## Background
Coast guard crews on small patrol ships need to look over the horizon without a helicopter. A start-up will supply them with an unmanned fixed-wing aircraft that takes off and lands vertically on the ship's deck. The first crews are waiting, so early aircraft must be usable at sea and easy to alter. Twelve are to be built a year.

## Goals
- Carry 9 kg of mission equipment in a box of 150 x 160 x 220 mm.
- Cruise at 100 km/h or more for 1.5 hours, and hover for 4 minutes in all.
- Lift at least 1.6 times the loaded weight for ten seconds, for gusts and a heaving deck.
- Land under control after one lift motor fails.
- Give a daylight and a thermal picture, from 15° above the horizon ahead to straight down, and all round below the horizon.

## Constraints
- Empty mass 47 kg, without fuel and mission equipment.
- Span up to 4.6 m and height up to 1.3 m. For the hangar, width must drop to 2.7 m, with no cable to be plugged by hand.
- Touchdown at 1.9 m/s with two thirds of the weight still carried by thrust.
- Stand unlashed on a deck that rolls 8°. Beyond that it is lashed with 25 mm straps.
- The ship has petrol, and charging gear for a 44.4 V supply.
- Everything that turns can be stopped by a hand that stays 250 mm clear of the lift blades.
- Salt spray, sun and outdoor storage.
- The maker has a general workshop, with suppliers for castings, forgings, welding, sheet metal, machining, moulding, tube work, plastic and metal printing (up to 600 mm long), finishing and circuit boards. No one within reach laminates shells.

**Design reasoning**

## What the deck asks for
I estimate 73 kg loaded, so 716 N to lift. The cases that size the structure are:
- full thrust: 190 N on an upper rotor, 328 N on a coaxial pair
- one end of a boom at full thrust and the other idle
- touchdown at 1.9 m/s, which reaches about 4 g
- 9 kg of equipment at that 4 g

## Lifting 73 kg beside a hull

| Choice | Taken | Alternative and why it loses |
|---|---|---|
| Lift | Eight fixed 28 inch rotors in four coaxial pairs | Four single rotors of that size need 328 N each: 5,500 x √(328/190) = 7,230 rpm, tips at 270 m/s. With twice the disc area their radius is 503 mm, which cuts the hull at this boom spacing. |
| Cruise thrust | Three separate pushers | Tilting rotors put a loaded joint and its drive into the hover path. |
| Energy | Petrol generator and two packs | 1.5 h at 3.4 kW is 5.1 kWh. At the packs' 185 Wh/kg that is 28 kg of cells. |
| Tail | Two fins raised 33° | An upright fin of the same length would reach 1.59 m, over the height limit. |
| Legs | Leaf springs | A stiff leg that gives 20 mm stops the aircraft at 9 g on average. |

The rotors stand 590 mm ahead of and behind the origin. Their tips clear the wing by 78 mm in front and 54 mm behind.

## Hover on batteries, cruise on petrol
In hover each pair lifts 179 N at an induced speed of 13.5 m/s. With a figure of merit of 0.78 that is 3.11 kW, or 12.4 kW in all. At 0.83 from pack to shaft the current is about 340 A, and 32 Ah lasts 5.7 minutes.

The wing has 1.33 m². At 110 km/h it needs a lift coefficient of 0.94. With a lift-to-drag ratio of 10, drag is 72 N, and the pushers draw about 3.4 kW from a 3.5 kW generator. The electronics and mission equipment draw on it too, and are still to be added up. The 5.2 litre tank holds 3.85 kg. At 0.6 kg/kWh and 0.85 through the generator that lasts about 1.6 hours for the pushers alone. The ratio and the consumption are assumptions.

## Torque at each axis
- **Lift rotors:** hover takes 1,555 W at about 4,050 rpm, 3.7 N m, and 3.7 x 194/179 = 4.0 N m in front. A motor rated at 3.6 would run 11% over there, so these have a third more winding length: 4.8 N m, for about 180 g more each. Full thrust takes 6.7 of 9 N m peak. They are direct outrunners without gears.
- **Pushers:** 0.97 kW each is 1.7 N m at 5,500 rpm on the wing and 2.1 at 4,500 on the tail, against 2.2 rated.
- **Ailerons and ruddervators:** at 120 km/h and a hinge coefficient of 0.5 an aileron needs 1.3 N m. The servo gives 2, or 3.5 at peak, through a 1:1 parallelogram.
- **Camera pan and tilt:** a drum of about 0.6 kg, 5 mm out of balance, asks 0.03 N m of 0.15. Both motors are hollow direct drives; the tilt axis has a second bearing opposite its motor.

## A wing that comes apart
Bought carbon tubes carry the bending.
- **Boom tube, 50 x 1.5:** 328 N x 515 mm gives 63 MPa.
- **Main spar, 40 mm square:** it slides on a milled joiner that ends at x 200. There, 656 N x 370 mm gives 66 MPa.
- **Joiner:** its pocketed section also sees 66 MPa, against a yield of 240.

The outer panel slides into the main spar at x 1,210, held by one M5 bolt, and floating plugs mate as it goes home. Without the panels the aircraft is 2.42 m wide.

## Nylon shells on carbon bones
Without laminating, the shells are powder-printed nylon in lengths under 600 mm. Nylon grows 4 mm a metre in 35 K and carbon does not. So each inner and middle skin is bonded at one end and slides at the other. The middle skin, 582 mm long, grows 2.3 mm into a 2.5 mm gap.

## Landing on leaves that slide
Each main leaf carries 23.4 kg. Standing, 230 N x 297 mm on a section of 160 x 5 gives 102 MPa. At touchdown I estimate 387 MPa, against a yield of 503, with the belly sinking up to 130 mm. The turret hangs 242 mm above the deck. The leaves spring only if the feet slide outward, so all four have slippery plastic under them, and every leg has a strap slot.

## Pieces, materials and processes

| Pieces | Material | Process and what it asks |
|---|---|---|
| Hulls, hatches, cowl, root saddles | PA12 | Powder printing; 1.5 mm walls, flanges and hoops |
| Wing and fin skins, control surfaces, pods, turret shells | PA12 | Powder printing; most wing and fin skins 0.9 mm, outer wing 1.1; ways out for powder |
| Bulkheads | Plywood | Laser, flat |
| Main frame, firewall, boom ribs, motor plates, horns | 6061-T6 | Laser, flat; threads tapped after |
| Wing joiner, boom clamps | 6061-T6 | Milled from two sides |
| Panel joiners | 6061-T6 | Sawn box section, skimmed to fit |
| Payload rails, engine bearers, leg beam | 6061-T6 | Sawn bar, drilled in a jig |
| Fin spigots, rotor caps, trunnion, bearing housing | 6061-T6 | Turned |
| Legs | 7075-T6 | Laser, bent at R 50 across the grain |
| Pusher mounts, battery tray and strap | 5052-H32 | Laser, tight bends |
| Hinge wires | Stainless 316 | Cut rod |
| Fuel tank | HDPE | Rotational moulding: one closed body, round edges |
| Bus bars | Copper | Laser, tinned and insulated |
| Rear shoes; pads | Acetal; foam | Cut from sheet |
| Supply boards | FR4 | Circuit board line, coated against spray |

At twelve a year, only the tank needs a mould. Motors, rotors, servos, engine, packs, cameras and the other electronics are bought.

## Current, fuel and coolant
Batteries and generator meet in one fuse block. A contactor behind it feeds the positive one of two bus bars, so one arming plug cuts all eleven lift and pusher motors. A second pair of its contacts cuts the engine's ignition. Full thrust draws about 900 A for seconds through 50 mm² cable. Each wing has 25 mm² and a 450 A fuse, then a fuse box under its boom tube. Pusher leads have slack, so a drive can be drawn out to its plug.

The tank stands in its own drained cell ahead of the firewall. That wall is aluminium, which a petrol fire melts, and must become stainless steel. Coolant couplings lie under the wing hatch, so the cowl comes off with the radiator full.

## Order of assembly and service
1. Bond frames, hulls, nose and tail cone, with the screws through main frame and firewall.
2. Bolt on the legs, lower in tank and engine, then bolt on the wing joiner. Its dowel holes are reamed together with the main frame.
3. Fit trays and batteries, and bond the saddles in a jig held by the joiner.
4. Slide on the wings, hang the booms, plug in the fins.
5. Hang the turret, close the covers, fit the rotors last.

The batteries and the tank lift out from above; mission equipment goes in from below.

## Check against the brief

| Target | Verdict |
|---|---|
| 9 kg, 150 x 160 x 220 | Met: the bay takes 170 x 180 x 250; at 4 g, 177 N amid a rail's 216 mm span gives 143 MPa, against 240 |
| 100 km/h, 1.5 h | To be tested; about 1.6 h at 110 km/h on paper, less what the electronics and mission equipment draw |
| Hover 4 min | To be tested; 5.7 min to empty packs on paper |
| Lift 1.6 | To be tested; 1,313 N estimated, 1.83; held level, the front pairs limit it to 716 x 328/194 = 1,211 N, 1.69 |
| One lift motor out | To be tested: a front corner drops from 194 to 143 N on its one rotor, the opposite corner drops by as much and the other two rise; the hardest-worked motors then run about 5% over their rating, for a time still to be worked out |
| Camera view | Met ahead and down (tilt +20° to -90°); missed aft, where legs and antennas cross the view. To the buyer: may the aircraft turn to uncover what they hide? |
| Empty mass 47 kg | Missed: about 60 kg with cables, the price of printed shells. To the buyer: does 60 kg do, or shall I seek a laminator farther away, for a saving still to be worked out? |
| Span, height, hangar width | Met: 4.10, 1.14 and 2.42 m, against 4.6, 1.3 and 2.7 |
| Hand-free plugs for the hangar | Met at the panel joints: the joiner guides 100 mm, and the sockets float 1.5 mm |
| Touchdown 1.9 m/s | To be tested by dropping |
| 8° roll | To be tested; at a friction of 0.2 it slides at 11° |
| 25 mm straps | Met: slots 28 x 7 |
| 44.4 V, petrol | Met: 44.4 V packs and a charge socket. To the buyer: is there two-stroke oil for the petrol? |
| Stop 250 mm from the blades | Missed for the radiator fan and the starter; otherwise to be tested with a hand coming from ahead: the nearest switch's tip is 277 mm away, which leaves only 27 mm for the fingers. The arming plug, 40 mm farther off, therefore cuts the ignition too, through a second pair of contacts. It must also switch off the radiator fan and the starter, which are fed ahead of the contactor; that isn't in the model yet |
| Salt and sun | To be tested; screws and hinge wires are stainless, but most aluminium is drawn bare and must be anodised, and the plywood sealed |

Weak spots, which stay open:
- The lift motors' reserve rests on the assumed figure of merit. The front ones run over their rating in hover if a pair on a test stand shows less than 0.78 x 4.0/4.8 = 0.65. Then they need a longer winding.
- The main fuses run near their rating at full thrust: 450 A in a hot bay has to be checked against their melting curve.
- Hull skins of 1.5 mm dent under a hand; lifting points must be marked.
- The covers have no gaskets, so the bays drain and the electronics are sealed or coated.
- The mid hull is bonded to aluminium frames that expand less than it does. Six M3 screws through the main frame and six through the firewall hold it and the engine hull if the glue fails. The frames' holes leave 0.6 mm all round for 0.5 mm of growth. Even the whole lift of 1,313 N is 219 N on each screw of the main frame, but only if all six share it. In holes with play they may not, so one insert's hold in nylon has to be tested.
- The supply boards' diodes run close to their limit in 45 °C air, and need a heat sink or a higher rating.

The model below has neither the empty mass nor the view aft that the brief asks for. I won't release it without the buyer's answers on both, a stainless steel firewall, and an arming plug that stops the fan and the starter too.

design.py (build123d, millimetres) builds the pieces and their assembly, and ends with product, the parts list, where each made piece names the folder of its shop programs. Part 1 of 5:

FILE: design.py
"""Ship-borne hybrid VTOL aircraft: eight lift rotors on two booms, three pushers, a V-tail and a camera turret.

x runs along the span, y aft from the middle of the lift rotors, z up from the deck.
"""

import math
from bisect import bisect
from collections import defaultdict, namedtuple
from contextlib import contextmanager
from functools import cache
from itertools import accumulate, pairwise

from build123d import *

# Such aircraft have laminated sandwich shells; here they are sintered PA12 in lengths of 600
# The covers have no gaskets: the bays drain, the electronics in them are sealed or coated, and live terminals wear boots

# ---------------------------------------------------------------- fasteners
CLEAR = {3: 3.4, 4: 4.5, 5: 5.5, 6: 6.6, 8: 9}
PITCH = {3: 0.5, 4: 0.7, 5: 0.8, 6: 1, 8: 1.25}
INSERT_D, INSERT_L, INSERT_HOLE = 4, 6, 8  # heat-set insert M3
BIG_INSERT_D, BIG_INSERT_L, BIG_INSERT_HOLE = 5, 8, 10.5  # heat-set insert M4
CLINCH_HOLE = 4.2  # self-clinching nut M3
WELL_D, WELL_BORE, WELL_FLOOR, WELL_SLOT = 11, 8, 3, (3.8, 5.8)  # a cover's screw sits at the foot of a well: in a slot, or in a round hole where the cover carries shear
SEAM, BOND, SLIDE = 0.3, 0.15, 0.3  # gap between covers; glue line; play of a rib that slides on its spar

# ---------------------------------------------------------------- fuselage
# y, half width, belly, back, fullness above and below, height of the widest line
FUSELAGE = (
    (-1280, 9, 482, 500, 2, 2, 491),
    (-1265, 34, 464, 523, 2, 2, 492),
    (-1220, 72, 442, 560, 2, 2, 498),
    (-1140, 116, 424, 604, 2.1, 2, 512),
    (-1030, 153, 404, 650, 2.2, 2.1, 534),
    (-900, 169, 386, 686, 2.3, 2.2, 552),
    (-760, 166, 374, 712, 2.3, 2.5, 560),
    (-600, 156, 370, 733, 2.4, 2.8, 562),
    (-400, 149, 370, 750, 2.5, 3, 564),
    (-160, 146, 372, 761, 2.6, 3, 568),
    (110, 146, 386, 766, 2.6, 3, 574),
    (400, 138, 428, 758, 2.6, 2.8, 590),
    (680, 106, 490, 724, 2.4, 2.4, 606),
    (1000, 70, 546, 690, 2.1, 2.1, 616),
    (1275, 52, 568, 672, 2, 2, 620),
)
HULL_WALL, FLANGE_T, FLANGE_W = 1.5, 3, 11
ENGINE_HULL_LEAN = 2  # it is sintered leaning so much, to fit the powder bed
NOSE_Y, NOSE_Z, TAIL_Y, TAIL_Z = FUSELAGE[0][0], FUSELAGE[0][6], FUSELAGE[-1][0], FUSELAGE[-1][6]
FRAME_NOSE, FRAME_LEG, FIREWALL, FRAME_TAIL = -1000, -500, 98, 680
PLY_T, FIREWALL_T, FRAME_INSET = 4, 1.2, 2.4
HATCH_FORE, HATCH_PAYLOAD, HATCH_WING, HATCH_ENGINE = -1200, -602, -250, 235  # front edges of the covers
SILL_NOSE, SILL_Z, WING_HATCH_X = 545, 630, 74  # the edge on which the covers rest
FORE_SCREWS = ((58, -1160, 546), (125, -950, 576))
HATCH_LAP_SCREWS = ((66, -618, 690), (0, -618, 708), (-66, -618, 690))
GUTTER_W, GUTTER_LIP, GUTTER_FLOOR, GUTTER_T = 7, 3, 6, 1.2  # lip and floor lie this far under the skin
PAYLOAD_SCREWS = ((122, -560, SILL_Z), (120, -280, SILL_Z))
WING_HATCH_SCREWS = ((58, -225, 730), (58, -110, 734), (58, 116, 738), (58, 222, 738))
BELLY_FRONT, BELLY_Z, BELLY_OPENING, BAY_WEB_T = -292, 410, 100, 3  # the payload bay's hatch
BELLY_SCREWS = ((106, -272, BELLY_Z), (106, -186, BELLY_Z), (106, -100, BELLY_Z))
# The cowl is a stressed cover: screwed down all round, it closes the hull against the tail's torque.
COWL_END, COWL_SIDE_Y, COWL_SIDE_Z, TAB_H, TAB_T = 590, range(250, 571, 64), 639, 16, 11
COWL_SCREWS = ((88, 247, 724), (36, 578, 712))  # into the saddles, and into the closed end of the engine hull
TAIL_SCREWS, DECK_HOLES = ((42, 703), (84, 554)), ((-46, 420), (46, 420), (0, 500))
CHIN_Z, CHIN_R, CHIN_TOP, CHIN_TOP_R = 396, 80, 490, 112
CHIN_WALL, CHIN_FLOOR = 2, 410
DOME_AT, DOME_TILT, PLINTH_R, DOME_R, DOME_H = (0, -1112, 622), 18, 57, 42, 18
DOME_SCREWS = ((-18, -14), (18, -14))
PITOT_D, PITOT_L = 6, 130
# y, half width, foot, top; behind its mouth
SCOOP = ((310, 101, 660, 884), (365, 101, 660, 884), (430, 96, 660, 866), (500, 84, 660, 826), (570, 66, 660, 776))
CHEEK_AT, CHEEK_R, CHEEK_L, CHEEK_END_R = (106, 395, 722), 46, 110, 27
RADIATOR_W, RADIATOR_T, RADIATOR_Z, RADIATOR_H, RADIATOR_LUG = 194, 32, 705, 175, (88, 26)
RADIATOR_Y = SCOOP[0][0] + 2 + RADIATOR_T / 2
FAN, FAN_T = 140, 25
HOSE_PORT_Z, HOSE_HOLE = 825, (300, 665)
ALTIMETER_Y, WHIP_Y, WHIP_THREAD, WHIP_SEAT_T = -800, (-600, -930), 10, 6  # data link, then backup radio
# Switches and sockets are sunk under the nose, ahead of the rotors
PANELS, PANEL_TILT, PANEL_T, PANEL_THREAD, PANEL_DEPTH = ((107, -1092, 475), (120, -1045, 474)), 40, 3, 18, 22
PANEL_FITTINGS = {"Left": ("Arming plug", "Ignition switch"), "Right": ("Master switch", "Charge socket")}
PAYLOAD_SOCKET_Z = 436
REAR_ANTENNA_AT = (0, -170, 752)

# ---------------------------------------------------------------- frames and equipment
RAIL_X, RAIL_Z, RAIL_W, RAIL_H, RAIL_Y = 92, 465, 8, 10, (-1008, -66)
MISSION_HOLES = (-266, -186, -106)  # mission equipment, up to 170 x 180 x 250, goes in from below and is screwed to the rails
STRINGER_X, STRINGER_TOP, TAIL_WEB_TOP = 36, 388, 520
BEARER_X, BEARER_Z, BEARER_W, BEARER_END, BEARER_SCREW_X = 52, 535, 10, 118, 111
MAIN_FRAME_T, MAIN_FRAME_X, MAIN_FRAME_Z = 3, 118, (420, 692)
# x and z of the screws that hold the hulls if the glue fails; the frames' holes leave room for the nylon's growth
MAIN_FRAME_SCREWS, FIREWALL_SCREWS = ((111, 480), (111, 540), (111, 600)), ((138, 600), (132, 500), (100, 429))
GROWTH_HOLE, FIREWALL_LUG = 4.2, 5
JOINER_BOLTS, JOINER_DOWELS, DOWEL_D = ((-32, 652), (32, 652), (-32, 676), (32, 676)), ((-16, 648), (16, 684)), 6
JOINER_LUG, JOINER_STEP = (46, 640, 688), 696
JOINER_ROOT, JOINER_END, JOINER_LUG_T, JOINER_WEB, JOINER_FLANGE, JOINER_CHAMFER, WING_BOLT_X = 30, 200, 12, 4, 5, 1, 44
DAMPER_D, DAMPER_H = 14, 12
TRAY_T, AVIONICS_Y, AVIONICS_SIZE, AVIONICS_FEET = 1.5, -865, (220, 250), (-112, 112)
BATTERY_Y, BATTERY_SIZE, BATTERY_X, BATTERY_FEET = -397, (78, 186, 125), 39, (-70, 70)
STRAP_T, STRAP_W, PAD_T, PAD_SQUEEZE = 1.5, 30, 4, 1
BATTERY_PLUG, BATTERY_PLUG_Y, PAD_GAP = (34, 40, 18), -50, PAD_T - PAD_SQUEEZE
POWER_Y, POWER_SIZE, POWER_T, POWER_FEET = -620, (216, 228), 3, (-23, 100)
BOARD_SIZE, BOARD_T, BOARD_HOLES, BOARD_AT, SPACER_H = (100, 84), 1.6, (46, 38), (54, -70), 6
BOARD_INLET, BOARD_OUTLETS = (-41.5, 26), ((41, 23), (41, -2), (41, -27))
LUG_OFFSET, LUG_H, LUG_D, PALM_W, PALM_T, TERMINAL_D, BAR_RISE = 13, 18, 14, 12, 3, 6, 3
FIREWALL_WAY, GROMMET_HOLES = (94, 672, 34), {"plus": (-5, 6), "minus": (-5, -6), "servo": (6, 5), "engine": (6, -5)}
FEED_D, POWER_D, GENERATOR_D, LIFT_CORE_D, CORE_D, LOOM_D, LEAD_D, THIN_D = 13, 10, 8, 8, 6, 5, 4, 3  # cores of 50, 25, 10, 10 and 6 mm2 in silicone; thin cables with several cores
BAR_SIZE, BAR_Y, BAR_FEET, BAR_TERMINALS = (128, 16, 6), (93, 61), 58, (-42, -14, 14, 42)
TANK_AT, TANK_SIZE, TANK_R, TANK_WALL = (0, 28.5, 394), (141, 120, 346), 12, 3
TANK_NECK, TANK_WAIST, PICKUP_Y, PICKUP_D = (-13, 46, 22), (12, 4), 35, 18  # y, diameter, height; radius, depth
TANK_TOP, TANK_PLAY, TANK_PAD, TANK_SQUEEZE = TANK_AT[2] + TANK_SIZE[2], 1.5, (66, 8), 2
CELL_WALL, CRADLE_X, CRADLE_Y, CELL_VENT_X, FUEL_WAYS = 1.2, 30, (-5, 62), 52, {"hose": (42, TANK_TOP + 7), "sender": (-42, TANK_TOP + 7)}
ENGINE_AT, ENGINE_FEET, ENGINE_MOUNT_H, EXHAUST_Y = (0, 375, 615), (-50, 50), 20, -20
MUFFLER_D, MUFFLER_Y, MUFFLER_Z, TAILPIPE_D, TAILPIPE_Z, LAGGING_T = 58, (-120, 20), -131, 20, -270, 8  # from the engine's middle
COUPLING_AT, HOSE_D = (68, -170, 68), 13  # from the engine's middle
# electronic units: case length, width, height; place x, y and turn on their tray
Unit = namedtuple("Unit", "size x y turn")
LUG_T, LUG_REACH = 2.5, 5
AVIONICS = {
    "Autopilot": Unit((80, 46, 30), 0, 55, 0),
    "Data link radio": Unit((80, 50, 20), -72, 40, 0),
    "Video processor": Unit((80, 50, 24), 0, -62, 0),
    "Backup radio": Unit((44, 30, 12), -72, -60, 0),
    "Backup battery": Unit((72, 38, 22), 72, 40, 0),
    "Air data sensor": Unit((30, 22, 12), 72, -60, 0),
}
POWER_UNITS = {"Fuse block": Unit((60, 110, 32), -38, 12, 0), "Contactor": Unit((58, 58, 66), 62, 12, 0)}
FIREWALL_UNITS = {"Generator controller": Unit((100, 70, 32), 0, 590, 90), "Fuel pump": Unit((56, 28, 28), 0, 465, 90)}
MOTOR_CONTROLLER, LIFT_CONTROLLER, CONTROLLER_PLUG = (74, 35, 19), (74, 35, 22), (24, 22, 11)

# ---------------------------------------------------------------- legs
LEG_T, LEG_R, LEG_W, LEG_Y, LEG_PAD_Z, LEG_BOLTS = 5, 50, 112, -430, 360, (20, 60)
LEG_ANGLE, LEG_KNEE, FOOT_L, TOE_L, TOE_ANGLE, SOLE_T = 62, 342, 104, 36, 15, 3
LEG_HIP_W, LEG_TAPER_Z = 160, (324, 225)  # the leaf is widest under the belly, where its moment is greatest
LASHING_SLOT, LASHING_Z = (28, 7), 105  # takes a 25 mm strap
# A narrow pair of leaves stands behind the fuselage's shoulders; they spread on slippery shoes
TAIL_LEG_Y, TAIL_LEG_W, TAIL_PAD_Z, TAIL_PAD_X, TAIL_LEG_BOLTS, TAIL_TAPER_Z = 632, (66, 28), 468, 58, (16, 42), (412, 66)
TAIL_LEG_ANGLE, TAIL_LEG_KNEE, TAIL_FOOT_L, SHOE_SIZE, SHOE_SCREWS, TAIL_PLATE = 87, 140, 87, (34, 26, 10), (-8, 8), (108, 30, 12)
PAD_FLOOR, SOLE_SIZE, LEG_BEAM, LEG_ROOT_W, LEG_PAD_X = 7, (60, 60), (212, 25, 20), 50, 110
MID_HOOPS = (LEG_Y + 61, BELLY_FRONT - 1, BELLY_SCREWS[1][1])  # they keep the hull's sides from buckling between the legs and the wing

# ---------------------------------------------------------------- wing, in its own frame: x along the spar, z from the root chord
WING_Z, DIHEDRAL, SKIN, TRAILING_EDGE, RIB_T, END_RIB_T = 708, 1.3, 0.9, 1.4, 1.2, 1.6
WALLS, OUTER_WALLS = (SKIN, RIB_T, END_RIB_T), (1.1, 1.6, 2)  # stouter where the deck crew take hold of the wing
WING_ROOT, BOOM_X, SADDLE_W, PANEL_JOINT, AILERON_ROOT, AILERON_TIP = 260, 570, 110, 1210, 1352, 1950
# x, leading edge, chord, thickness ratio, camber ratio, rise
ROOT_FILLET = (
    (50, -235, 450, 0.24, 0.03, -32),
    (85, -233, 447, 0.25, 0.03, -30),
    (120, -226, 436, 0.26, 0.031, -27),
    (145, -205, 405, 0.25, 0.033, -20),
    (168, -183, 376, 0.215, 0.036, -11),
    (195, -167, 353, 0.188, 0.038, -4),
    (225, -159, 341, 0.174, 0.04, -1),
)
WING_TIP = ((1985, -125, 293, 0.15, 0.038, 0), (2015, -112, 272, 0.125, 0.032, -1), (2038, -75, 220, 0.09, 0.025, -3), (2050, -10, 130, 0.06, 0.015, -4))
SPAR_Y, SPAR_Z, SPAR, SPAR_WALL, OUTER_SPAR, OUTER_SPAR_WALL, FIT = -55, 12, 40, 2, 30, 1.5, 0.2
JOINER = SPAR - 2 * SPAR_WALL - FIT
AFT_SPAR_Y, AFT_SPAR_D, TUBE_WALL, AFT_SPAR_ROOT, DOWEL_TUBE_X = 55, 20, 1, 200, (1130, 1356)
DOWEL_TUBE_D = AFT_SPAR_D - 2 * TUBE_WALL - FIT
# Nylon grows 4 mm a metre in 35 K, carbon not at all: each skin is bonded by collars at one end and slides on its spars,
# and laps into the boom's saddle with a gap
COLLAR_L, COLLAR_T, LAP_L, INNER_GAP, MIDDLE_GAP, SPAR_OVERRUN = 14, 1.6, 7, 1.5, 2.5, 6
SLEEVE_X, SLEEVE_STOCK, SLEEVE_BORE, PANEL_BOLT_X, NUT_PLATE = (1110, 1290), 36, 30.4, 1150, (24, 20, 6)
CABLE_WAY, CABLE_WAY_D, PLUG_SIZE, PLUG_SEAT_T, PLUG_FLOAT = (5, 11), 34, (48, 22, 22), 5, 1.5
HINGE_D, HINGE_BORE, HINGE_REACH, COVE_GAP, COVE_LIP = 3, 3.4, 12, 1.2, 8
END_PLAY = 1.8  # a control surface grows both ways from its middle hinge in the sun
WING_TIP_SCREWS, FIN_TIP_SCREWS = ((-22, 2), (50, 3)), ((1078, 0), (1135, 0))  # y, z
AILERON_HORN_X, AILERON_LEAN, AILERON_TRAVEL = 1420, 4.3, 20
PUSHER_AT, PUSHER_R = (1255, 184, -31), 305
NACELLE = ((-25, 9, -2), (20, 22, -11), (90, 33, -20), (150, 40, -29), (184, 42, -31))  # y, radius, centre

# ---------------------------------------------------------------- V-tail, in the frame of a fin
FIN_Z, FIN_ANGLE, FIN_ROOT, RUDDER_ROOT, RUDDER_TIP = 601, 33, 100, 320, 910
FIN_TIP = ((945, 1022, 212, 0.135, 0, 0), (970, 1032, 198, 0.12, 0, 0), (985, 1055, 168, 0.09, 0, 0), (992, 1095, 110, 0.06, 0, 0))
FIN_SPAR_Y, FIN_SPAR_D, FIN_DOWEL_Y, FIN_CABLE_Y, SPAR_FRAME_T = 1050, 20, 1160, 1105, 3
SPIGOT_D, SPIGOT_X, FIN_SCREW_X = FIN_SPAR_D - 2 * TUBE_WALL - FIT, (36, 170), 140
RUDDER_HORN_X, RUDDER_LEAN, RUDDER_TRAVEL, TAIL_PUSHER_R = 385, 2.7, 25, 356

# ---------------------------------------------------------------- servo linkage, from the hinge line
SERVO_AT, SERVO_ARM, SERVO_LUGS, SERVO_ROWS = (-62, -2.5), 30, (-34, 14), (-5, 5)  # standard servo: four holes on 48 x 10
SERVO_HATCH, SERVO_HATCH_Z, SERVO_HATCH_T = (-52, 22, -104, -40), -14.8, 2
SERVO_HATCH_SCREWS = ((-46.5, -72), (16.5, -88))
HORN_T, HORN_X, BALL_L = 3, 2, 7
PUSHROD_L = math.hypot(*SERVO_AT)

# ---------------------------------------------------------------- booms, from the tube's axis
BOOM_Z, BOOM_TUBE_D, ROTOR_Y, ROTOR_R, ROTOR_PITCH = -115, 50, 590, 356, 234
# y, half width, half height, fullness; the pods part at their widest line
POD = ((290, 52, 60, 2.8), (350, 53, 62, 2.9), (420, 60, 70, 3.2), (490, 75, 82, 4), (545, 86, 89, 4.8), (590, 89, 90, 5), (630, 83, 89, 4.8), (665, 64, 86, 4.2), (690, 36, 81, 3.4), (705, 9, 74, 3))
POD_WALL, POD_OPENING, POD_SCREWS = 0.9, 119, ((-30, 500), (30, 500), (0, 674))
POD_TIE = (44, 350)  # the screws that draw both halves together
POD_SLOTS = ((416, 448), (454, 486))  # the rotors' wash goes in by the upper half and out by the lower
BOOM_RADII = (180, 140, 38)  # side, top and corner of the fairing between the pods
PYLON_Y, PYLON_W, COVER_SCREWS = (-142, 128), 88, (41, 210)
CLAMP_W, CLAMP_H, CLAMP_T, CLAMP_BOLT, CLAMP_WALL, CLAMP_SLIT, CLAMP_PLAY, LEAD_IN = 72, 36, 10, 31, 4.5, 3, 0.05, 0.5
POD_CLAMPS, WING_CLAMPS, BOOM_RIB_T, RIB_CHORD = (522, 658), (-95, 75), 8, 7
MOTOR_PLATE_T, CONTROLLER_Y = 3, 455
JUNCTION, JUNCTION_Z, JUNCTION_PLUG, JUNCTION_PLUG_Y = Unit((90, 46, 20), 0, -10, 0), -35, (15, 40, 20), 8  # under the tube, behind the boom's cover
Motor = namedtuple("Motor", "d height boss circle teeth shaft")
LIFT_MOTOR, PUSHER_MOTOR = Motor(107, 65, 75, 60, 24, 12), Motor(62, 62, 68, 40, 12, 10)
HUB_D, HUB_H, HUB_PILOT, HUB_CIRCLE, CAP_D, CAP_T = 40, 12, 10, 23, 36, 4  # rotor hub: 4 x M4 on 23
# share of the radius, share of the widest chord
BLADE = ((0.16, 0.62), (0.28, 0.84), (0.42, 0.98), (0.56, 1), (0.72, 0.86), (0.86, 0.6), (0.95, 0.34), (1, 0.12))
MOUNT_T, MOUNT_R, MOUNT_SCREW_R, MOUNT_SCREW_ANGLES = 3, 41.5, 36.5, (-90, 15, 165)
TONGUE_Y, TONGUE_W, TONGUE_L, TONGUE_CONTROLLER, LEAD_HOLE_R, LEAD_HOLE = 30, 36, 100, -53, 23.5, (29, 10)
PHASE_LEADS = ((CORE_D, -9), (CORE_D, -2.8), (CORE_D, 3.4), (THIN_D, 9))  # three phases and the Hall encoder, side by side
MOUNT_PATH = [(-MOUNT_R - 1, 0), (TONGUE_Y - MOUNT_T, 0), (TONGUE_Y - MOUNT_T, -TONGUE_L)]

# ---------------------------------------------------------------- turret, from the crossing of its axes
TURRET_AT, TURRET_TILT, TURRET_R, DRUM_R, DRUM_X, DRUM_FACE = (0, -1130, 318), 15, 76, 75, 33, -55
WINDOWS = {"Daylight window": (-24, 42), "Thermal window": (26, 36)}  # height, diameter
YOKE_Z, YOKE_T, CHEEK_X, LID_T, CHEEK_SCREWS = 77, 10, 34, 6, (48, 30)
LID_SCREWS = ((-10, 58), (56, 12), (40, -42))
CAMERA_SIDE = {"Daylight camera": 22, "Thermal camera": 18}
CAMERA_SCREWS = {"Daylight camera": ((-30, -26), (12, -26)), "Thermal camera": ((-14, 28), (8, 28))}
GYRO_AT, GYRO_SIZE = (45, -14), (20, 20, 7)
GIMBAL_D, GIMBAL_H, GIMBAL_BORE, GIMBAL_CIRCLE = 46, 22, 13, 30
CAMERA_PLATE_T, CAMERA_DAMPERS, PAN_LEAD_Y = 4, 36, 17
TRUNNION_D, TRUNNION_BORE, BEARING_D, BEARING_W, BEARING_X = 15, 9, 24, 5, 36  # bearing 6802
HOUSING_D, HOUSING_L, HOUSING_SEAT, HOUSING_SHOULDER, HOUSING_PLAY = 28, 7.5, 5.5, 21.5, 0.03
TRUNNION_FLANGE, TRUNNION_L, TRUNNION_PLAY = (22, 2), BEARING_X + BEARING_W + 1 - (DRUM_X - LID_T), 0.02
SHELF_Z = TURRET_AT[2] + YOKE_Z + YOKE_T + GIMBAL_H + CAMERA_PLATE_T + DAMPER_H

# ---------------------------------------------------------------- taken off before flight
LOCK_D, LOCK_T, LOCK_REACH, LOCK_PULL, STREAMER, RIBBON = 100, 34, 62, 66, (36, 330), (9, 190)
PITOT_COVER = (28, 42, 30)  # diameter, length, depth of its bore

CUT, KEEP = Mode.SUBTRACT, Mode.INTERSECT
FAR = 3000
WING_FRAME = Pos(0, 0, WING_Z) * Rot(0, -DIHEDRAL, 0)
FIN_FRAME = Pos(0, 0, FIN_Z) * Rot(0, -FIN_ANGLE, 0)
DOME_FRAME = Pos(DOME_AT) * Rot(DOME_TILT, 0, 0)


# ================================================================ plain features
def block(x0, x1, y0, y1, z0, z1):
    (x0, x1), (y0, y1), (z0, z1) = sorted((x0, x1)), sorted((y0, y1)), sorted((z0, z1))
    return Solid.make_box(x1 - x0, y1 - y0, z1 - z0, Plane((x0, y0, z0)))


def rod(d, start, end):
    way = Vector(end) - Vector(start)
    return Solid.make_cylinder(d / 2, way.length, Plane(start, z_dir=way))


def post(d, x, y, z0, z1):
    return rod(d, (x, y, z0), (x, y, z1))


def cross_rod(d, y, z, x0, x1):
    return rod(d, (x0, y, z), (x1, y, z))


def tapped_hole(d, at, way, depth):
    """A blind thread and the drilled hole under it."""
    at, way = Vector(at), Vector(way)
    return [rod(d, at - way, at + way * depth), rod(d - PITCH[d], at, at + way * (depth + 4))]


def prism(points, way):
    return Solid.extrude(Face(Wire.make_polygon(points)), way)


def circle_of(d, count=4, first=45):
    turns = [math.radians(first + 360 * k / count) for k in range(count)]
    return [(d / 2 * math.cos(a), d / 2 * math.sin(a)) for a in turns]


def both(points):
    """The points and their mirror images across x = 0."""
    return [(side * p[0], *p[1:]) for p in points for side in (1, -1)]


def holes(d, points):
    """Round holes in the sketch that is open."""
    with Locations(*points):
        Circle(d / 2, mode=CUT)


def windows(width, height, radius, points):
    with Locations(*points):
        RectangleRounded(width, height, radius, mode=CUT)


def wells(points, top=FAR):
    """The columns of a cover's screw wells."""
    return [post(WELL_D, x, y, z, top) for x, y, z in points]


def well_bores(points, top=FAR, slotted=True):
    with BuildSketch() as slot:
        if slotted:
            SlotOverall(WELL_SLOT[1], WELL_SLOT[0], rotation=90)
        else:
            Circle(WELL_SLOT[0] / 2)
    through = Solid.extrude(slot.sketch.face(), (0, 0, WELL_FLOOR + 1))
    return [s for x, y, z in points for s in (post(WELL_BORE, x, y, z + WELL_FLOOR, top), through.moved(Pos(x, y, z - 1)))]


def lugs(points):
    """Lugs that reach in from the side walls, each for an insert."""
    return [block(x - math.copysign(6, x), math.copysign(200, x), y - 6, y + 6, z - 11, z) for x, y, z in points]


def insert_holes(points):
    return [post(INSERT_D, x, y, z - INSERT_HOLE, z) for x, y, z in points]


def air_slots(x, y0, y1, z0, z1, count=3):
    """A row of slots that let cooling air past a motor controller."""
    return [block(x + dx - 2.5, x + dx + 2.5, y0, y1, z0, z1) for dx in range(5 - 5 * count, 5 * count, 10)]


def mirrored(part):
    with BuildPart() as image:
        add(part.mirror(Plane.YZ))
    return image.part


def strip(path, thickness, radius):
    """The section of a bent strip in XZ; path follows one face, and the metal lies to its left."""
    points = [Vector(x, 0, z) for x, z in path]
    ways = [(b - a).normalized() for a, b in pairwise(points)]
    lefts = [Vector(-w.Z, 0, w.X) for w in ways]
    faces = []
    for depth in (0, thickness):
        edges, last = [], points[0] + lefts[0] * depth
        for corner, (w0, w1), (n0, n1) in zip(points[1:], pairwise(ways), pairwise(lefts)):
            side = math.copysign(1, w1.dot(n0))
            r = radius + thickness if side > 0 else radius
            centre = corner - w0 * (r * math.tan(math.radians(w0.get_angle(w1)) / 2)) + n0 * (side * r)
            start, middle, end = (centre - n * (side * r - depth) for n in (n0, (n0 + n1).normalized(), n1))
            edges += [Edge.make_line(last, start), Edge.make_three_point_arc(start, middle, end)]
            last = end
        faces += [*edges, Edge.make_line(last, points[-1] + lefts[-1] * depth)]
    ends = [Edge.make_line(p, p + n * thickness) for p, n in ((points[0], lefts[0]), (points[-1], lefts[-1]))]
    return Face(Wire.combine(faces + ends)[0])


# ================================================================ lofted bodies
def oval(y, half, z0, z1, above, below, mid, upper_only=False):
    """A section across y. A fullness of 2 is an ellipse, 6 is nearly square."""
    edges = []
    for high, power in ((z1 - mid, above), (z0 - mid, below)):
        turns = [k * math.pi / 200 for k in range(201)]
        fine = [(half * math.copysign(abs(math.cos(t)) ** (2 / power), math.cos(t)), mid + high * round(math.sin(t), 12) ** (2 / power)) for t in turns]
        run = [0, *accumulate(math.dist(a, b) for a, b in pairwise(fine))]
        points = []
        for k in range(13):
            i = min(bisect(run, s := run[-1] * k / 12), 200) - 1
            x, z = (a + (b - a) * (s - run[i]) / (run[i + 1] - run[i]) for a, b in zip(fine[i], fine[i + 1]))
            points.append(Vector(x, y, z))
        ways = [Vector(0, 0, math.copysign(run[-1] / 12, way * high)) for way in (1, -1)]
        edges.append(Edge.make_spline(points, ways, parameters=list(range(13)), scale=False))
    return Wire([edges[0], Edge.make_line((-half, y, mid), (half, y, mid))] if upper_only else edges)


def faired(rows, share, wall=0):
    """The row at a share of a body's length, on curves that never overshoot; with wall, that far inside the skin."""
    steps = [math.hypot(b[0] - a[0], max(abs(v - u) for u, v in zip(a[1:4], b[1:4]))) for a, b in pairwise(rows)]
    rates = [[(v - u) / h for u, v in zip(a, b)] for (a, b), h in zip(pairwise(rows), steps)]
    slopes = [rates[0], *([2 * p * q / (p + q) if p * q > 0 else 0 for p, q in zip(a, b)] for a, b in pairwise(rates)), rates[-1]]

    def at(s):
        k = 0
        while k < len(steps) - 1 and s > steps[k]:
            s, k = s - steps[k], k + 1
        t, h = s / steps[k], steps[k]
        return [(1 + 2 * t) * (1 - t) ** 2 * a + t * (1 - t) ** 2 * h * p + t * t * (3 - 2 * t) * b + t * t * (t - 1) * h * q for a, b, p, q in zip(rows[k], rows[k + 1], slopes[k], slopes[k + 1])]

    row, ahead = at(share * sum(steps)), at(share * sum(steps) + 0.1)
    for i, inward in ((1, -1), (2, 1), (3, -1)):
        row[i] += inward * wall * math.hypot(1, (ahead[i] - row[i]) / (ahead[0] - row[0]))
    return row


@cache
def fuselage(wall=0):
    return Solid.make_loft([oval(*faired(FUSELAGE, k / 39, wall)) for k in range(40)])


def station(y, wall=0):
    """The fuselage's row at y."""
    low, high = 0, 1
    for _ in range(24):
        share = (low + high) / 2
        low, high = (share, high) if faired(FUSELAGE, share)[0] < y else (low, share)
    return [y, *faired(FUSELAGE, low, wall)[1:]]


def sill(y):
    """Height of the edge on which the hatches rest."""
    return min(SILL_Z, SILL_NOSE + (SILL_Z - SILL_NOSE) * (y - HATCH_FORE) / (HATCH_PAYLOAD - HATCH_FORE))


def above_sill(y0, y1, drop=0):
    ys = [y0, *([HATCH_PAYLOAD] if y0 < HATCH_PAYLOAD < y1 else []), y1]
    return prism([*((-400, y, sill(y) - drop) for y in ys), (-400, y1, 1000), (-400, y0, 1000)], (800, 0, 0))


def half_width(y, z):
    """Of the fuselage, above its widest line."""
    _, half, _, top, power, _, mid = station(y)
    return half * (1 - ((z - mid) / (top - mid)) ** power) ** (1 / power)


def sill_opening(y0, y1):
    """What the sill's flange leaves open."""
    edge = [(half_width(y, sill(y)) - FLANGE_W, y, 300) for y in (y0 + (y1 - y0) * k / 8 for k in range(9))]
    return prism(edge + [(-x, y, z) for x, y, z in edge[::-1]], (0, 0, 700))


def sill_flange(y0, y1):
    return above_sill(y0, y1, FLANGE_T).cut(sill_opening(y0 - 1, y1 + 1))


def core(y, wall, y0, y1):
    """The fuselage's section at y, that far inside the skin, drawn straight from y0 to y1."""
    return Solid.extrude(Face(oval(y0, *station(y, wall)[1:])), (0, y1 - y0, 0))


def ring_flange(y0, y1):
    """The flange between y0 and y1 to which a frame is bonded."""
    return block(-200, 200, y0, y1, 300, 800).cut(core(y0, FLANGE_W, y0 - 10, y0 + 10))


@cache
def skin_between(y0, y1, wall=0):
    return fuselage(wall).intersect(block(-200, 200, y0, y1, 300, 800)).solids()[0]


def hull_room(y0, y1, *fill):
    """The room in a length of fuselage, less the flanges, lugs and bosses that stand in it."""
    room = skin_between(y0 - 1, y1 + 1, HULL_WALL)
    return room.cut(*fill) if fill else room


def mean_line(u):
    return (0.8 * u - u * u) / 0.16 if u < 0.4 else (0.2 + 0.8 * u - u * u) / 0.36


def half_thickness(u, chord, thick):
    return 5 * thick * chord * (0.2969 * math.sqrt(u) - 0.126 * u - 0.3516 * u**2 + 0.2843 * u**3 - 0.1036 * u**4) + u * TRAILING_EDGE / 2


def aerofoil(x, nose, chord, thick, camber, rise, wall=0, last=0.96):
    """A NACA four-digit section across x; with wall, the room inside it, as far aft as the share last of the chord."""

    def point(v):
        return Vector(x, nose + v * v * chord, rise + camber * chord * mean_line(v * v) + math.copysign(half_thickness(v * v, chord, thick), v))

    points = []
    for k in range(-10, 11):
        v = k / 10 * (math.sqrt(last) if wall else 1)
        way = (point(v + 0.001) - point(v - 0.001)).normalized()
        points.append(point(v) + Vector(0, way.Z, -way.Y) * wall)
    return Wire([Edge.make_spline(points, parameters=list(range(21))), Edge.make_line(points[-1], points[0])])


class Surface:
    """A wing or fin with a straight hinge line; root and tip are (x, chord, thickness ratio)."""

    def __init__(self, hinge, share, camber, root, tip, tip_screws):
        self.y, self.z = hinge
        self.share, self.camber, self.root, self.tip, self.tip_screws = share, camber, root, tip, tip_screws

    def row(self, x):
        f = max(0, (x - self.root[0]) / (self.tip[0] - self.root[0]))
        chord, thick = (a + (b - a) * f for a, b in zip(self.root[1:], self.tip[1:]))
        return x, self.y - self.share * chord, chord, thick, self.camber, self.z - self.camber * chord * mean_line(self.share)

    def solid(self, x0, x1, wall=0, last=0.96):
        return Solid.make_loft([aerofoil(*self.row(x), wall, last) for x in (x0, x1)], ruled=True)

    def bays(self, x0, x1, count, last=0.96, walls=WALLS):
        """The rooms between evenly spaced ribs."""
        skin, rib, end_rib = walls
        step = (x1 - x0 - 2 * end_rib + rib) / count
        return [self.solid(x0 + end_rib + k * step, x0 + end_rib + (k + 1) * step - rib, skin, last) for k in range(count)]

    def nose(self, x0, x1, grow=0):
        """The round nose of the control surface."""
        r0, r1 = (0.95 * half_thickness(self.share, *self.row(x)[2:4]) - 0.2 + grow for x in (x0, x1))
        return Solid.make_cone(r0, r1, x1 - x0, Plane((x0, self.y, self.z), x_dir=(0, 1, 0), z_dir=(1, 0, 0)))

    def linkage(self, x, lean):
        return Pos(x, self.y, self.z) * Rot(lean, 0, 0)


WING = Surface((96, 9), 0.75, 0.04, (AILERON_ROOT, 336, 0.17), (AILERON_TIP, 300, 0.16), WING_TIP_SCREWS)
FIN = Surface((1170, 0), 0.7, 0, (20, 302, 0.14), (RUDDER_TIP, 218, 0.14), FIN_TIP_SCREWS)
AILERON_LINKAGE, RUDDER_LINKAGE = WING.linkage(AILERON_HORN_X, AILERON_LEAN), FIN.linkage(RUDDER_HORN_X, RUDDER_LEAN)


def pusher_frame(at):
    """z runs aft along the motor's shaft, y up."""
    return Plane(at, x_dir=(-1, 0, 0), z_dir=(0, 1, 0)).location


def mount_screws():
    return [(MOUNT_SCREW_R * math.cos(math.radians(a)), MOUNT_SCREW_R * math.sin(math.radians(a))) for a in MOUNT_SCREW_ANGLES]


def pusher_opening(at):
    """The opening for a pusher's mount, with the holes for its inserts."""
    mouth = post(73, 0, 0, -12, 1).cut(*(post(10, x, y, -13, 2) for x, y in mount_screws()))
    return [s.moved(pusher_frame(at)) for s in (mouth, *insert_holes([(x, y, 0) for x, y in mount_screws()]))]


# ================================================================ fuselage shells
def camera_dampers():
    return both([(CAMERA_DAMPERS, CAMERA_DAMPERS), (CAMERA_DAMPERS, -CAMERA_DAMPERS)])


def panel_frames(side=1):
    """z stands out of each panel."""
    tilt = math.radians(PANEL_TILT)
    return [Plane((side * x, y, z), z_dir=(side * math.cos(tilt), 0, -math.sin(tilt))).location for x, y, z in PANELS]


def chin(wall=0):
    circles = [Wire.make_circle(r - wall, Plane((0, TURRET_AT[1] + r - CHIN_R, z))) for r, z in ((CHIN_R, CHIN_Z), (CHIN_TOP_R, CHIN_TOP))]
    return Solid.make_loft(circles, ruled=True)


def make_nose():
    y, seat = TURRET_AT[1], FRAME_NOSE - PLY_T / 2
    screws = both(FORE_SCREWS[:1])
    panels = panel_frames(1) + panel_frames(-1)
    well = post(2 * CHIN_R + 1, 0, y, 300, SHELF_Z + 3)
    panel_bosses = [post(33, 0, 0, -PANEL_T, 30).moved(p) for p in panels]
    chin_room = chin(CHIN_WALL).intersect(block(-200, 200, NOSE_Y, seat - FLANGE_T - 1, CHIN_FLOOR, 800)).solids()[0].cut(well, *panel_bosses)
    with BuildPart() as nose:
        add(chin().intersect(block(-200, 200, NOSE_Y, seat, 300, 800)))
        add(skin_between(NOSE_Y - 1, FRAME_NOSE))
        add(hull_room(NOSE_Y + 8, FRAME_NOSE, rod(14, (0, NOSE_Y, NOSE_Z), (0, NOSE_Y + 22, NOSE_Z)), ring_flange(seat - FLANGE_T, seat), sill_flange(HATCH_FORE + 6, seat), *lugs(screws), well, *panel_bosses), mode=CUT)
        add(chin_room, mode=CUT)
        add([s.moved(p) for p in panels for s in (post(30, 0, 0, 0, 40), post(PANEL_THREAD + 0.4, 0, 0, -PANEL_T - 1, 0))], mode=CUT)
        add(above_sill(HATCH_FORE, FRAME_NOSE + 1), mode=CUT)
        add([post(2 * TURRET_R + 3, 0, y, 300, SHELF_Z), post(44, 0, y, SHELF_Z - 1, SHELF_Z + 4)], mode=CUT)
        add([post(CLEAR[4], dx, y + dy, SHELF_Z - 1, SHELF_Z + 4) for dx, dy in camera_dampers()], mode=CUT)
        add([post(WELL_D + 1, x, sy, z, z + 20) for x, sy, z in screws] + insert_holes(screws), mode=CUT)
        add(rod(PITOT_D + 2 * BOND, (0, NOSE_Y - 1, NOSE_Z), (0, NOSE_Y + 30, NOSE_Z)), mode=CUT)
    return nose.part


def open_hull(y0, y1, seats, *fill, closed_from=None):
    """A length of hull up to the sill, with a flange for the frame at each end; its last part may be closed all round."""
    flanges = ring_flange(y0 + seats[0] / 2, y0 + seats[0] / 2 + FLANGE_T), ring_flange(y1 - seats[1] / 2 - FLANGE_T, y1 - seats[1] / 2)
    with BuildPart() as hull:
        add(skin_between(y0, y1))
        add(hull_room(y0, y1, *flanges, sill_flange(y0 + seats[0] / 2 + 1, closed_from + 1 if closed_from else y1 - seats[1] / 2 - 1), *fill), mode=CUT)
        add(above_sill(y0 - 1, closed_from or y1 + 1), mode=CUT)
    return hull.part


def altimeter_seat():
    return station(ALTIMETER_Y)[2] + 8


def whip_seat(y):
    return round(station(y)[2]) + 4


def make_fore_hull():
    screws, seat = both([FORE_SCREWS[1], PAYLOAD_SCREWS[0]]), altimeter_seat()
    bosses = [post(26, 0, y, 300, whip_seat(y) + WHIP_SEAT_T) for y in WHIP_Y]
    with BuildPart() as hull:
        add(open_hull(FRAME_NOSE, FRAME_LEG, (PLY_T, PLY_T), *lugs(screws), *bosses, post(56, 0, ALTIMETER_Y, 300, seat), hoop(-740)))
        add([post(WELL_D + 1, x, y, z, z + 20) for x, y, z in screws] + insert_holes(screws), mode=CUT)
        add([s for y in WHIP_Y for s in (post(20, 0, y, 300, whip_seat(y)), post(WHIP_THREAD + 0.4, 0, y, 300, 420))], mode=CUT)
        add([post(41, 0, ALTIMETER_Y, 300, seat + 1), post(6, 0, -560, 300, 400), post(6, 0, -746, 300, 400)], mode=CUT)  # altimeter's opening and drains
    return hull.part


def leg_pad(half, y0, y1, z):
    """A hollow pad on the belly for a leg, and the room in it."""
    with BuildPart() as pad:
        add(block(-half, half, y0, y1, z, z + 66))
        fillet(pad.edges().filter_by(Axis.Z), 12)
    with BuildPart() as room:
        add(block(2.5 - half, half - 2.5, y0 + 2.5, y1 - 2.5, z + PAD_FLOOR, z + 80))
        fillet(room.edges().filter_by(Axis.Z), 9.5)
    return pad.part, room.part


def main_frame_y():
    return SPAR_Y - JOINER / 2 - MAIN_FRAME_T


def firewall_lugs(y0, y1):
    """They take the screws through the firewall, and reach out to the skin."""
    return [block(x - math.copysign(6, x), math.copysign(200, x), y0, y1, z - 6, z + 6) for x, z in both(FIREWALL_SCREWS)]


def belly_back():
    return main_frame_y() - FLANGE_T


def tank_cell(wall=0):
    """The shaft in which the tank stands, open to the firewall; with wall, its outside."""
    x, y = TANK_SIZE[0] / 2 + TANK_PLAY + wall, TANK_AT[1] - TANK_SIZE[1] / 2 - TANK_PLAY - wall
    return block(-x, x, y, FIREWALL - FIREWALL_T / 2 + (not wall), 300, 800)


def tank_guides(z0, z1):
    """They keep the tank off the firewall."""
    y = TANK_AT[1] + TANK_SIZE[1] / 2 + 0.5
    return [block(side * 54, side * (TANK_SIZE[0] / 2 + TANK_PLAY + 0.5), y, y + 1.5, z0, z1) for side in (1, -1)]


def make_tank_surround():
    """The top of the tank's cell, bonded on the mid hull by its foot"""
    with BuildPart() as surround:
        add(tank_cell(CELL_WALL).intersect(core(0, FRAME_INSET, main_frame_y(), FIREWALL)))
        add(tank_cell(3).intersect(block(-200, 200, -FAR, FAR, SILL_Z, SILL_Z + CELL_WALL)))
        add([tank_cell(), block(-200, 200, -FAR, FAR, 0, SILL_Z)], mode=CUT)
        add(tank_guides(SILL_Z, TANK_TOP - 10))
    return surround.part


def make_mid_hull():
    """Batteries over the main legs, then the payload bay; behind the main frame, the tank in a cell of its own that drains overboard."""
    screws, belly_screws = both(PAYLOAD_SCREWS[1:]), both(BELLY_SCREWS)
    y, front, back = main_frame_y(), BELLY_FRONT - BAY_WEB_T, belly_back()
    web = block(-200, 200, back, y, 300, 800).cut(block(-104, 104, y - 5, y + 1, 445, 800))
    bay_web = block(-200, 200, front, BELLY_FRONT, 300, RAIL_Z + 8).cut(*(rod(44, (x, front, 430), (x, BELLY_FRONT, 430)) for x in (-52, 52)))
    opening = block(-BELLY_OPENING, BELLY_OPENING, BELLY_FRONT + 6, back - 6, 300, 800)
    belly_flange = block(-200, 200, front + 1, back + 1, 300, BELLY_Z + FLANGE_T).cut(opening)
    hoops = [s for hy in MID_HOOPS for s in hoop(hy).cut(opening).solids()]
    stringers = [block(x - 1, x + 1, LEG_Y + 61, front + 1, 300, STRINGER_TOP) for x in (-STRINGER_X, STRINGER_X)]
    walls, tank_back = tank_cell(CELL_WALL).cut(tank_cell()), TANK_AT[1] + TANK_SIZE[1] / 2
    shelf = block(-200, 200, y + MAIN_FRAME_T + 1, FIREWALL - 1, SILL_Z - CELL_WALL, SILL_Z + 1).cut(tank_cell(), block(-60, 60, y, 0, 300, 800))
    ribs = [block(-200, 200, cy - 1, cy + 1, 300, TANK_AT[2] + TANK_R - 2) for cy in CRADLE_Y] + [block(x - 1, x + 1, y, tank_back + 2, 300, TANK_AT[2] + TANK_R - 2) for x in (-CRADLE_X, CRADLE_X)]
    cradle = [tank_cell(0.5).intersect(rib).solids()[0].cut(rounded_box(*TANK_SIZE, TANK_R).moved(Pos(TANK_AT))) for rib in ribs]  # the tank's round edges centre it
    seat, depth = FIREWALL - FIREWALL_T / 2, INSERT_HOLE + 2
    bosses = firewall_lugs(seat - depth, seat) + [rod(10, (x, y - depth, z), (x, y, z)) for x, z in both(MAIN_FRAME_SCREWS)]
    pad, pad_room = leg_pad(LEG_PAD_X, LEG_Y - 62, LEG_Y + 62, LEG_PAD_Z)
    with BuildPart() as hull:
        add(open_hull(FRAME_LEG, FIREWALL, (PLY_T, FIREWALL_T), *lugs(screws), *lugs([(x, by, z + 11) for x, by, z in belly_screws]), web, bay_web, belly_flange, *stringers, *hoops, walls, shelf, *bosses, *(s for c in cradle for s in c.solids())))
        add(tank_guides(TANK_AT[2] + 20, SILL_Z))
        add(pad.cut(skin_between(FRAME_LEG - 1, FIREWALL + 1, HULL_WALL / 2)))
        add([pad_room, block(-200, 200, BELLY_FRONT, back, 300, BELLY_Z)], mode=CUT)
        add([post(CLEAR[6], x, LEG_Y, 300, 400) for side in (1, -1) for x in (side * b for b in LEG_BOLTS)], mode=CUT)
        add(insert_holes(screws + [(x, by, z + INSERT_HOLE) for x, by, z in belly_screws]), mode=CUT)
        add([rod(INSERT_D, (x, mouth, z), (x, mouth - INSERT_HOLE, z)) for mouth, points in ((y, MAIN_FRAME_SCREWS), (seat, FIREWALL_SCREWS)) for x, z in both(points)], mode=CUT)
        add([block(x - RAIL_W / 2 - 0.2, x + RAIL_W / 2 + 0.2, front, BELLY_FRONT, RAIL_Z - RAIL_H - 0.2, RAIL_Z + 0.2) for x in (RAIL_X, -RAIL_X)], mode=CUT)
        add(rod(PANEL_THREAD + 0.4, (0, front, PAYLOAD_SOCKET_Z), (0, BELLY_FRONT, PAYLOAD_SOCKET_Z)), mode=CUT)
        add([post(4, x, dy, 300, 400) for x, dy in ((0, LEG_Y - 52), (0, y + 10), *((x, LEG_Y + 68) for x in (-STRINGER_X - 5, 0, STRINGER_X + 5)))], mode=CUT)  # drains
        add([post(d, x, cy + dy, 300, TANK_AT[2]) for cy, dy in ((CRADLE_Y[0], -20), *((cy, 9) for cy in CRADLE_Y)) for d, x in ((10, -CELL_VENT_X), (4, 0), (10, CELL_VENT_X))], mode=CUT)  # the cell's vents and drains
    return hull.part


def make_belly_hatch():
    """Under the payload bay; a sensor's window is cut in it to suit"""
    y0, y1, screws, face = BELLY_FRONT + SEAM, belly_back() - SEAM, both(BELLY_SCREWS), Plane.XY.offset(BELLY_Z)
    with BuildPart() as hatch:
        add(skin_between(y0, y1).intersect(block(-200, 200, y0 - 1, y1 + 1, 300, BELLY_Z)))
        add(hull_room(y0, y1, *(s.mirror(face) for s in wells([(x, y, z - 1) for x, y, z in screws])), hoop(y0 + 3), hoop(y1 - 3)), mode=CUT)
        add([s.mirror(face) for s in well_bores(screws, slotted=False)] + [post(4, 0, y0 + 8, 300, 400)], mode=CUT)
    return hatch.part


def cowl_side_screws():
    """Each lies on the outer face of its tab."""
    return [(round(half_width(y + 6, SILL_Z + TAB_H)) - 6, y, COWL_SIDE_Z) for y in COWL_SIDE_Y]


def bearer_screws():
    return both([(BEARER_SCREW_X, ENGINE_AT[1] + y, BEARER_Z - BEARER_W) for y in ENGINE_FEET])

def tail_lugs(y0, y1):
    """The lugs for the screws through the tail bulkhead, out to the skin."""
    return [rod(13, (x, y0, z), (x, y1, z)).fuse(prism([(x, y0, z - 6), (x, y0, z + 6), (1.6 * x, y0, z + 6 + 0.6 * (z - TAIL_Z)), (1.6 * x, y0, z - 6 + 0.6 * (z - TAIL_Z))], (0, y1 - y0, 0))) for x, z in both(TAIL_SCREWS)]


def make_engine_hull():
    """Open under the cowl, and closed all round where the rear legs and the tail are fixed."""
    front, back, seat = TAIL_LEG_Y - 32, TAIL_LEG_Y + 32, FRAME_TAIL - PLY_T / 2
    sides, ends, exhaust = both(cowl_side_screws()), both(COWL_SCREWS[1:]), ENGINE_AT[1] + EXHAUST_Y
    pad, pad_room = leg_pad(TAIL_PAD_X, front, back, TAIL_PAD_Z)
    webs = [block(-200, 200, y - 1, y + 1, 300, TAIL_WEB_TOP) for y in (front + 0.5, back - 0.5)]  # they spread the rear legs' load
    hoops = [ring_flange(COWL_END, COWL_END + FLANGE_T), *(hoop(ENGINE_AT[1] + y) for y in ENGINE_FEET)]
    ledges = [block(x - math.copysign(6, x), math.copysign(200, x), y - 6, y + 6, z - 14, z) for x, y, z in bearer_screws()]
    roots = [block(x - 7, x + 7, COWL_END - 1, COWL_END + 6, z - 11, 800) for x, _, z in ends]
    with BuildPart() as hull:
        add(open_hull(FIREWALL, FRAME_TAIL, (FIREWALL_T, PLY_T), *webs, *hoops, *ledges, *roots, *firewall_lugs(FIREWALL + FIREWALL_T / 2, FIREWALL + FIREWALL_T / 2 + FIREWALL_LUG), *tail_lugs(seat - FLANGE_T, seat), *lugs([(x - math.copysign(TAB_T - 6, x), y, SILL_Z) for x, y, _ in sides]), closed_from=COWL_END))
        add([block(x, x - math.copysign(TAB_T, x), y - 6, y + 6, SILL_Z - 1, SILL_Z + TAB_H) for x, y, _ in sides])
        add([block(x - 6, x + 6, y - 6, COWL_END + 1, z - 11, z) for x, y, z in ends])
        add(pad.cut(skin_between(FIREWALL - 1, FRAME_TAIL + 1, HULL_WALL / 2)))
        add(pad_room, mode=CUT)
        add([cross_rod(INSERT_D, y, z, x, x - math.copysign(INSERT_HOLE, x)) for x, y, z in sides] + insert_holes(ends), mode=CUT)
        add([post(BIG_INSERT_D, x, y, z - BIG_INSERT_HOLE, z) for x, y, z in bearer_screws()], mode=CUT)
        add([post(CLEAR[6], x, y, 400, 490) for x, y in both([(x, TAIL_LEG_Y) for x in TAIL_LEG_BOLTS])], mode=CUT)
        add([rod(CLEAR[4], (x, seat - 5, z), (x, seat, z)) for x, z in both(TAIL_SCREWS)], mode=CUT)
        add([rod(CLEAR[3], (x, FIREWALL, z), (x, FIREWALL + 10, z)) for x, z in both(FIREWALL_SCREWS)], mode=CUT)
        add([post(56, 0, exhaust + 2, 380, 460), *(post(20, x, y, 350, 450) for x in (-40, 0, 40) for y in (150, 190, 230))], mode=CUT)  # exhaust and cooling air outlets
        add([post(4, x, y, 350, 500) for x, y in ((0, FIREWALL + 8), (0, ENGINE_AT[1] + ENGINE_FEET[1] + 5), (0, COWL_END + 6), (0, front + 9), (0, back + 5))], mode=CUT)  # drains
    return hull.part.transformed(rotate=(-ENGINE_HULL_LEAN, 0, 0))


def make_tail_cone():
    seat = FRAME_TAIL + PLY_T / 2

    def on_both_fins(*solids):
        right = [s.moved(FIN_FRAME) for s in solids]
        return right + [s.mirror(Plane.YZ) for s in right]

    sockets = on_both_fins(cross_rod(26, FIN_SPAR_Y, 0, 0, FIN_ROOT), cross_rod(12, FIN_DOWEL_Y, 0, FIN_ROOT - 26, FIN_ROOT))
    end_wall = block(-100, 100, TAIL_Y - 10, TAIL_Y + 5, 500, 700)
    y0, y1 = FIN_SPAR_Y - SPAR_FRAME_T / 2, FIN_SPAR_Y + SPAR_FRAME_T / 2
    spar_frame = block(-100, 100, y0, y1, 500, 700).cut(rod(46, (0, y0 - 1, 645), (0, y1 + 1, 645)))  # carries the fins' moment across
    stub_rooms = FIN.solid(40, FIN_ROOT - END_RIB_T, SKIN, 0.9).cut(block(0, FIN_ROOT, y0, y1, -30, 30))  # the frame runs on beside each socket to the end rib
    with BuildPart() as cone:
        add(skin_between(FRAME_TAIL, TAIL_Y + 1))
        add(on_both_fins(FIN.solid(36, FIN_ROOT)))
        add(hull_room(FRAME_TAIL, TAIL_Y, ring_flange(seat, seat + FLANGE_T), *tail_lugs(seat, seat + BIG_INSERT_HOLE + 2), end_wall, spar_frame), mode=CUT)
        add([rod(BIG_INSERT_D, (x, seat, z), (x, seat + BIG_INSERT_HOLE, z)) for x, z in both(TAIL_SCREWS)], mode=CUT)
        add(on_both_fins(*stub_rooms.solids()), mode=CUT)
        add(sockets)
        add(on_both_fins(cross_rod(SPIGOT_D + 2 * BOND, FIN_SPAR_Y, 0, SPIGOT_X[0], FIN_ROOT + 1), cross_rod(6 + 2 * BOND, FIN_DOWEL_Y, 0, FIN_ROOT - 20, FIN_ROOT + 1), cross_rod(20, FIN_CABLE_Y, 0, FIN_ROOT - 8, FIN_ROOT + 1)), mode=CUT)
        add(pusher_opening((0, TAIL_Y, TAIL_Z)), mode=CUT)
        add(air_slots(0, FIN_SPAR_Y + 8, FIN_SPAR_Y + 58, 500, 570) + air_slots(0, TAIL_Y - 50, TAIL_Y - 15, 660, 700), mode=CUT)  # in below, out above
    return cone.part


def deck(y0, y1, *fill):
    """The shell above the sill."""
    with BuildPart() as shell:
        add(skin_between(y0, y1).intersect(above_sill(y0 - 1, y1 + 1)))
        add(hull_room(y0, y1, *fill), mode=CUT)
    return shell.part


def hoop(y):
    return ring_flange(y - 1, y + 1)


def make_fore_hatch():
    screws = [*both(FORE_SCREWS), *HATCH_LAP_SCREWS]
    plinth = Solid.make_cone(PLINTH_R + 12, PLINTH_R, 34, Plane((0, 0, -34))).moved(DOME_FRAME)
    with BuildPart() as hatch:
        add(deck(HATCH_FORE + SEAM, HATCH_PAYLOAD - SEAM, *wells(screws), hoop(-880), hoop(-740)))
        add([post(WELL_D - 1, x, y, z, sill(y) + 3) for x, y, z in both(FORE_SCREWS)])
        add(plinth.cut(skin_between(HATCH_FORE - 1, HATCH_PAYLOAD, HULL_WALL / 2)))
        add([post(11, x, y, -11, 0).moved(DOME_FRAME) for x, y in DOME_SCREWS])
        add([s.moved(DOME_FRAME) for s in (*insert_holes([(x, y, 0) for x, y in DOME_SCREWS]), post(9, 0, 12, -40, 1))], mode=CUT)
        add(well_bores(screws), mode=CUT)
    return hatch.part


def make_dome():
    screws = [(x, y, 0) for x, y in DOME_SCREWS]
    with BuildPart() as room:
        add(post(2 * DOME_R - 6, 0, 0, -1, DOME_H - 2))
        fillet(room.edges().sort_by(Axis.Z)[-1], 7)
        add(wells(screws), mode=CUT)
    with BuildPart() as dome:
        add(post(2 * DOME_R, 0, 0, 0, DOME_H))
        fillet(dome.edges().sort_by(Axis.Z)[-1], 10)
        add([room.part, *well_bores(screws)], mode=CUT)
    return dome.part


def make_payload_hatch():
    """Over the batteries. Its gutter lies under the fore hatch's edge, and leads the water down to the sides."""
    screws, y0 = both(PAYLOAD_SCREWS), HATCH_PAYLOAD - GUTTER_W
    roots = [block(x - 6, x + 6, HATCH_PAYLOAD - 1, HATCH_PAYLOAD + 8, z - 5, 800) for x, _, z in HATCH_LAP_SCREWS]
    with BuildPart() as gutter:
        add([core(y0, GUTTER_LIP, y0, y0 + GUTTER_T), core(y0, GUTTER_FLOOR, y0, HATCH_PAYLOAD + 1)])
        add(core(y0, GUTTER_FLOOR + GUTTER_T, y0 - 1, HATCH_PAYLOAD + 2), mode=CUT)
        add(block(-200, 200, y0 - 1, 0, SILL_Z + 2, 800), mode=KEEP)
    with BuildPart() as hatch:
        add(deck(HATCH_PAYLOAD, HATCH_WING - SEAM, *wells(screws), *roots, hoop(HATCH_PAYLOAD + 0.5), hoop(-400), hoop(HATCH_WING - 3)))
        add([gutter.part, *(block(x - 7, x + 7, y - 6, HATCH_PAYLOAD + 9, z - 11, z) for x, y, z in HATCH_LAP_SCREWS)])
        add(well_bores(screws) + insert_holes(HATCH_LAP_SCREWS), mode=CUT)
    return hatch.part


def make_wing_hatch():
    """Its collar holds the tank down, and seals the filler from the inside of the hull; behind the firewall it carries shear."""
    screws, (y, neck, _), seat = both(WING_HATCH_SCREWS), TANK_NECK, TANK_TOP + TANK_PAD[1] - TANK_SQUEEZE
    y += TANK_AT[1]
    with BuildPart() as hatch:
        add(deck(HATCH_WING, HATCH_ENGINE, *wells(screws), post(40, *REAR_ANTENNA_AT, 800), post(neck + 5, 0, y, seat, 800), post(TANK_PAD[0], 0, y, seat, seat + 2)))
        add(block(SEAM - WING_HATCH_X, WING_HATCH_X - SEAM, -FAR, FAR, 700, 800), mode=KEEP)
        add([*well_bores(screws[:4]), *well_bores(screws[4:], slotted=False), post(neck + 2, 0, y, seat - 1, 800)], mode=CUT)
    return hatch.part


def plug_seat(x, way):
    """The cut-out in an end rib for half of a wing connector."""
    (y, z), (w, h, _) = CABLE_WAY, PLUG_SIZE
    return [block(x - way, x + way * 2, y - w / 2 - 3.2, y + w / 2 + 3.2, z - h / 2 - 3.2, z + h / 2 + 3.2), block(x, x + way * 8, y - w / 2 - 0.2, y + w / 2 + 0.2, z - h / 2 - 0.2, z + h / 2 + 0.2)]


def spar_hole(size, x0, x1, play=BOND):
    half = size / 2 + play
    return block(x0, x1, SPAR_Y - half, SPAR_Y + half, SPAR_Z - half, SPAR_Z + half)
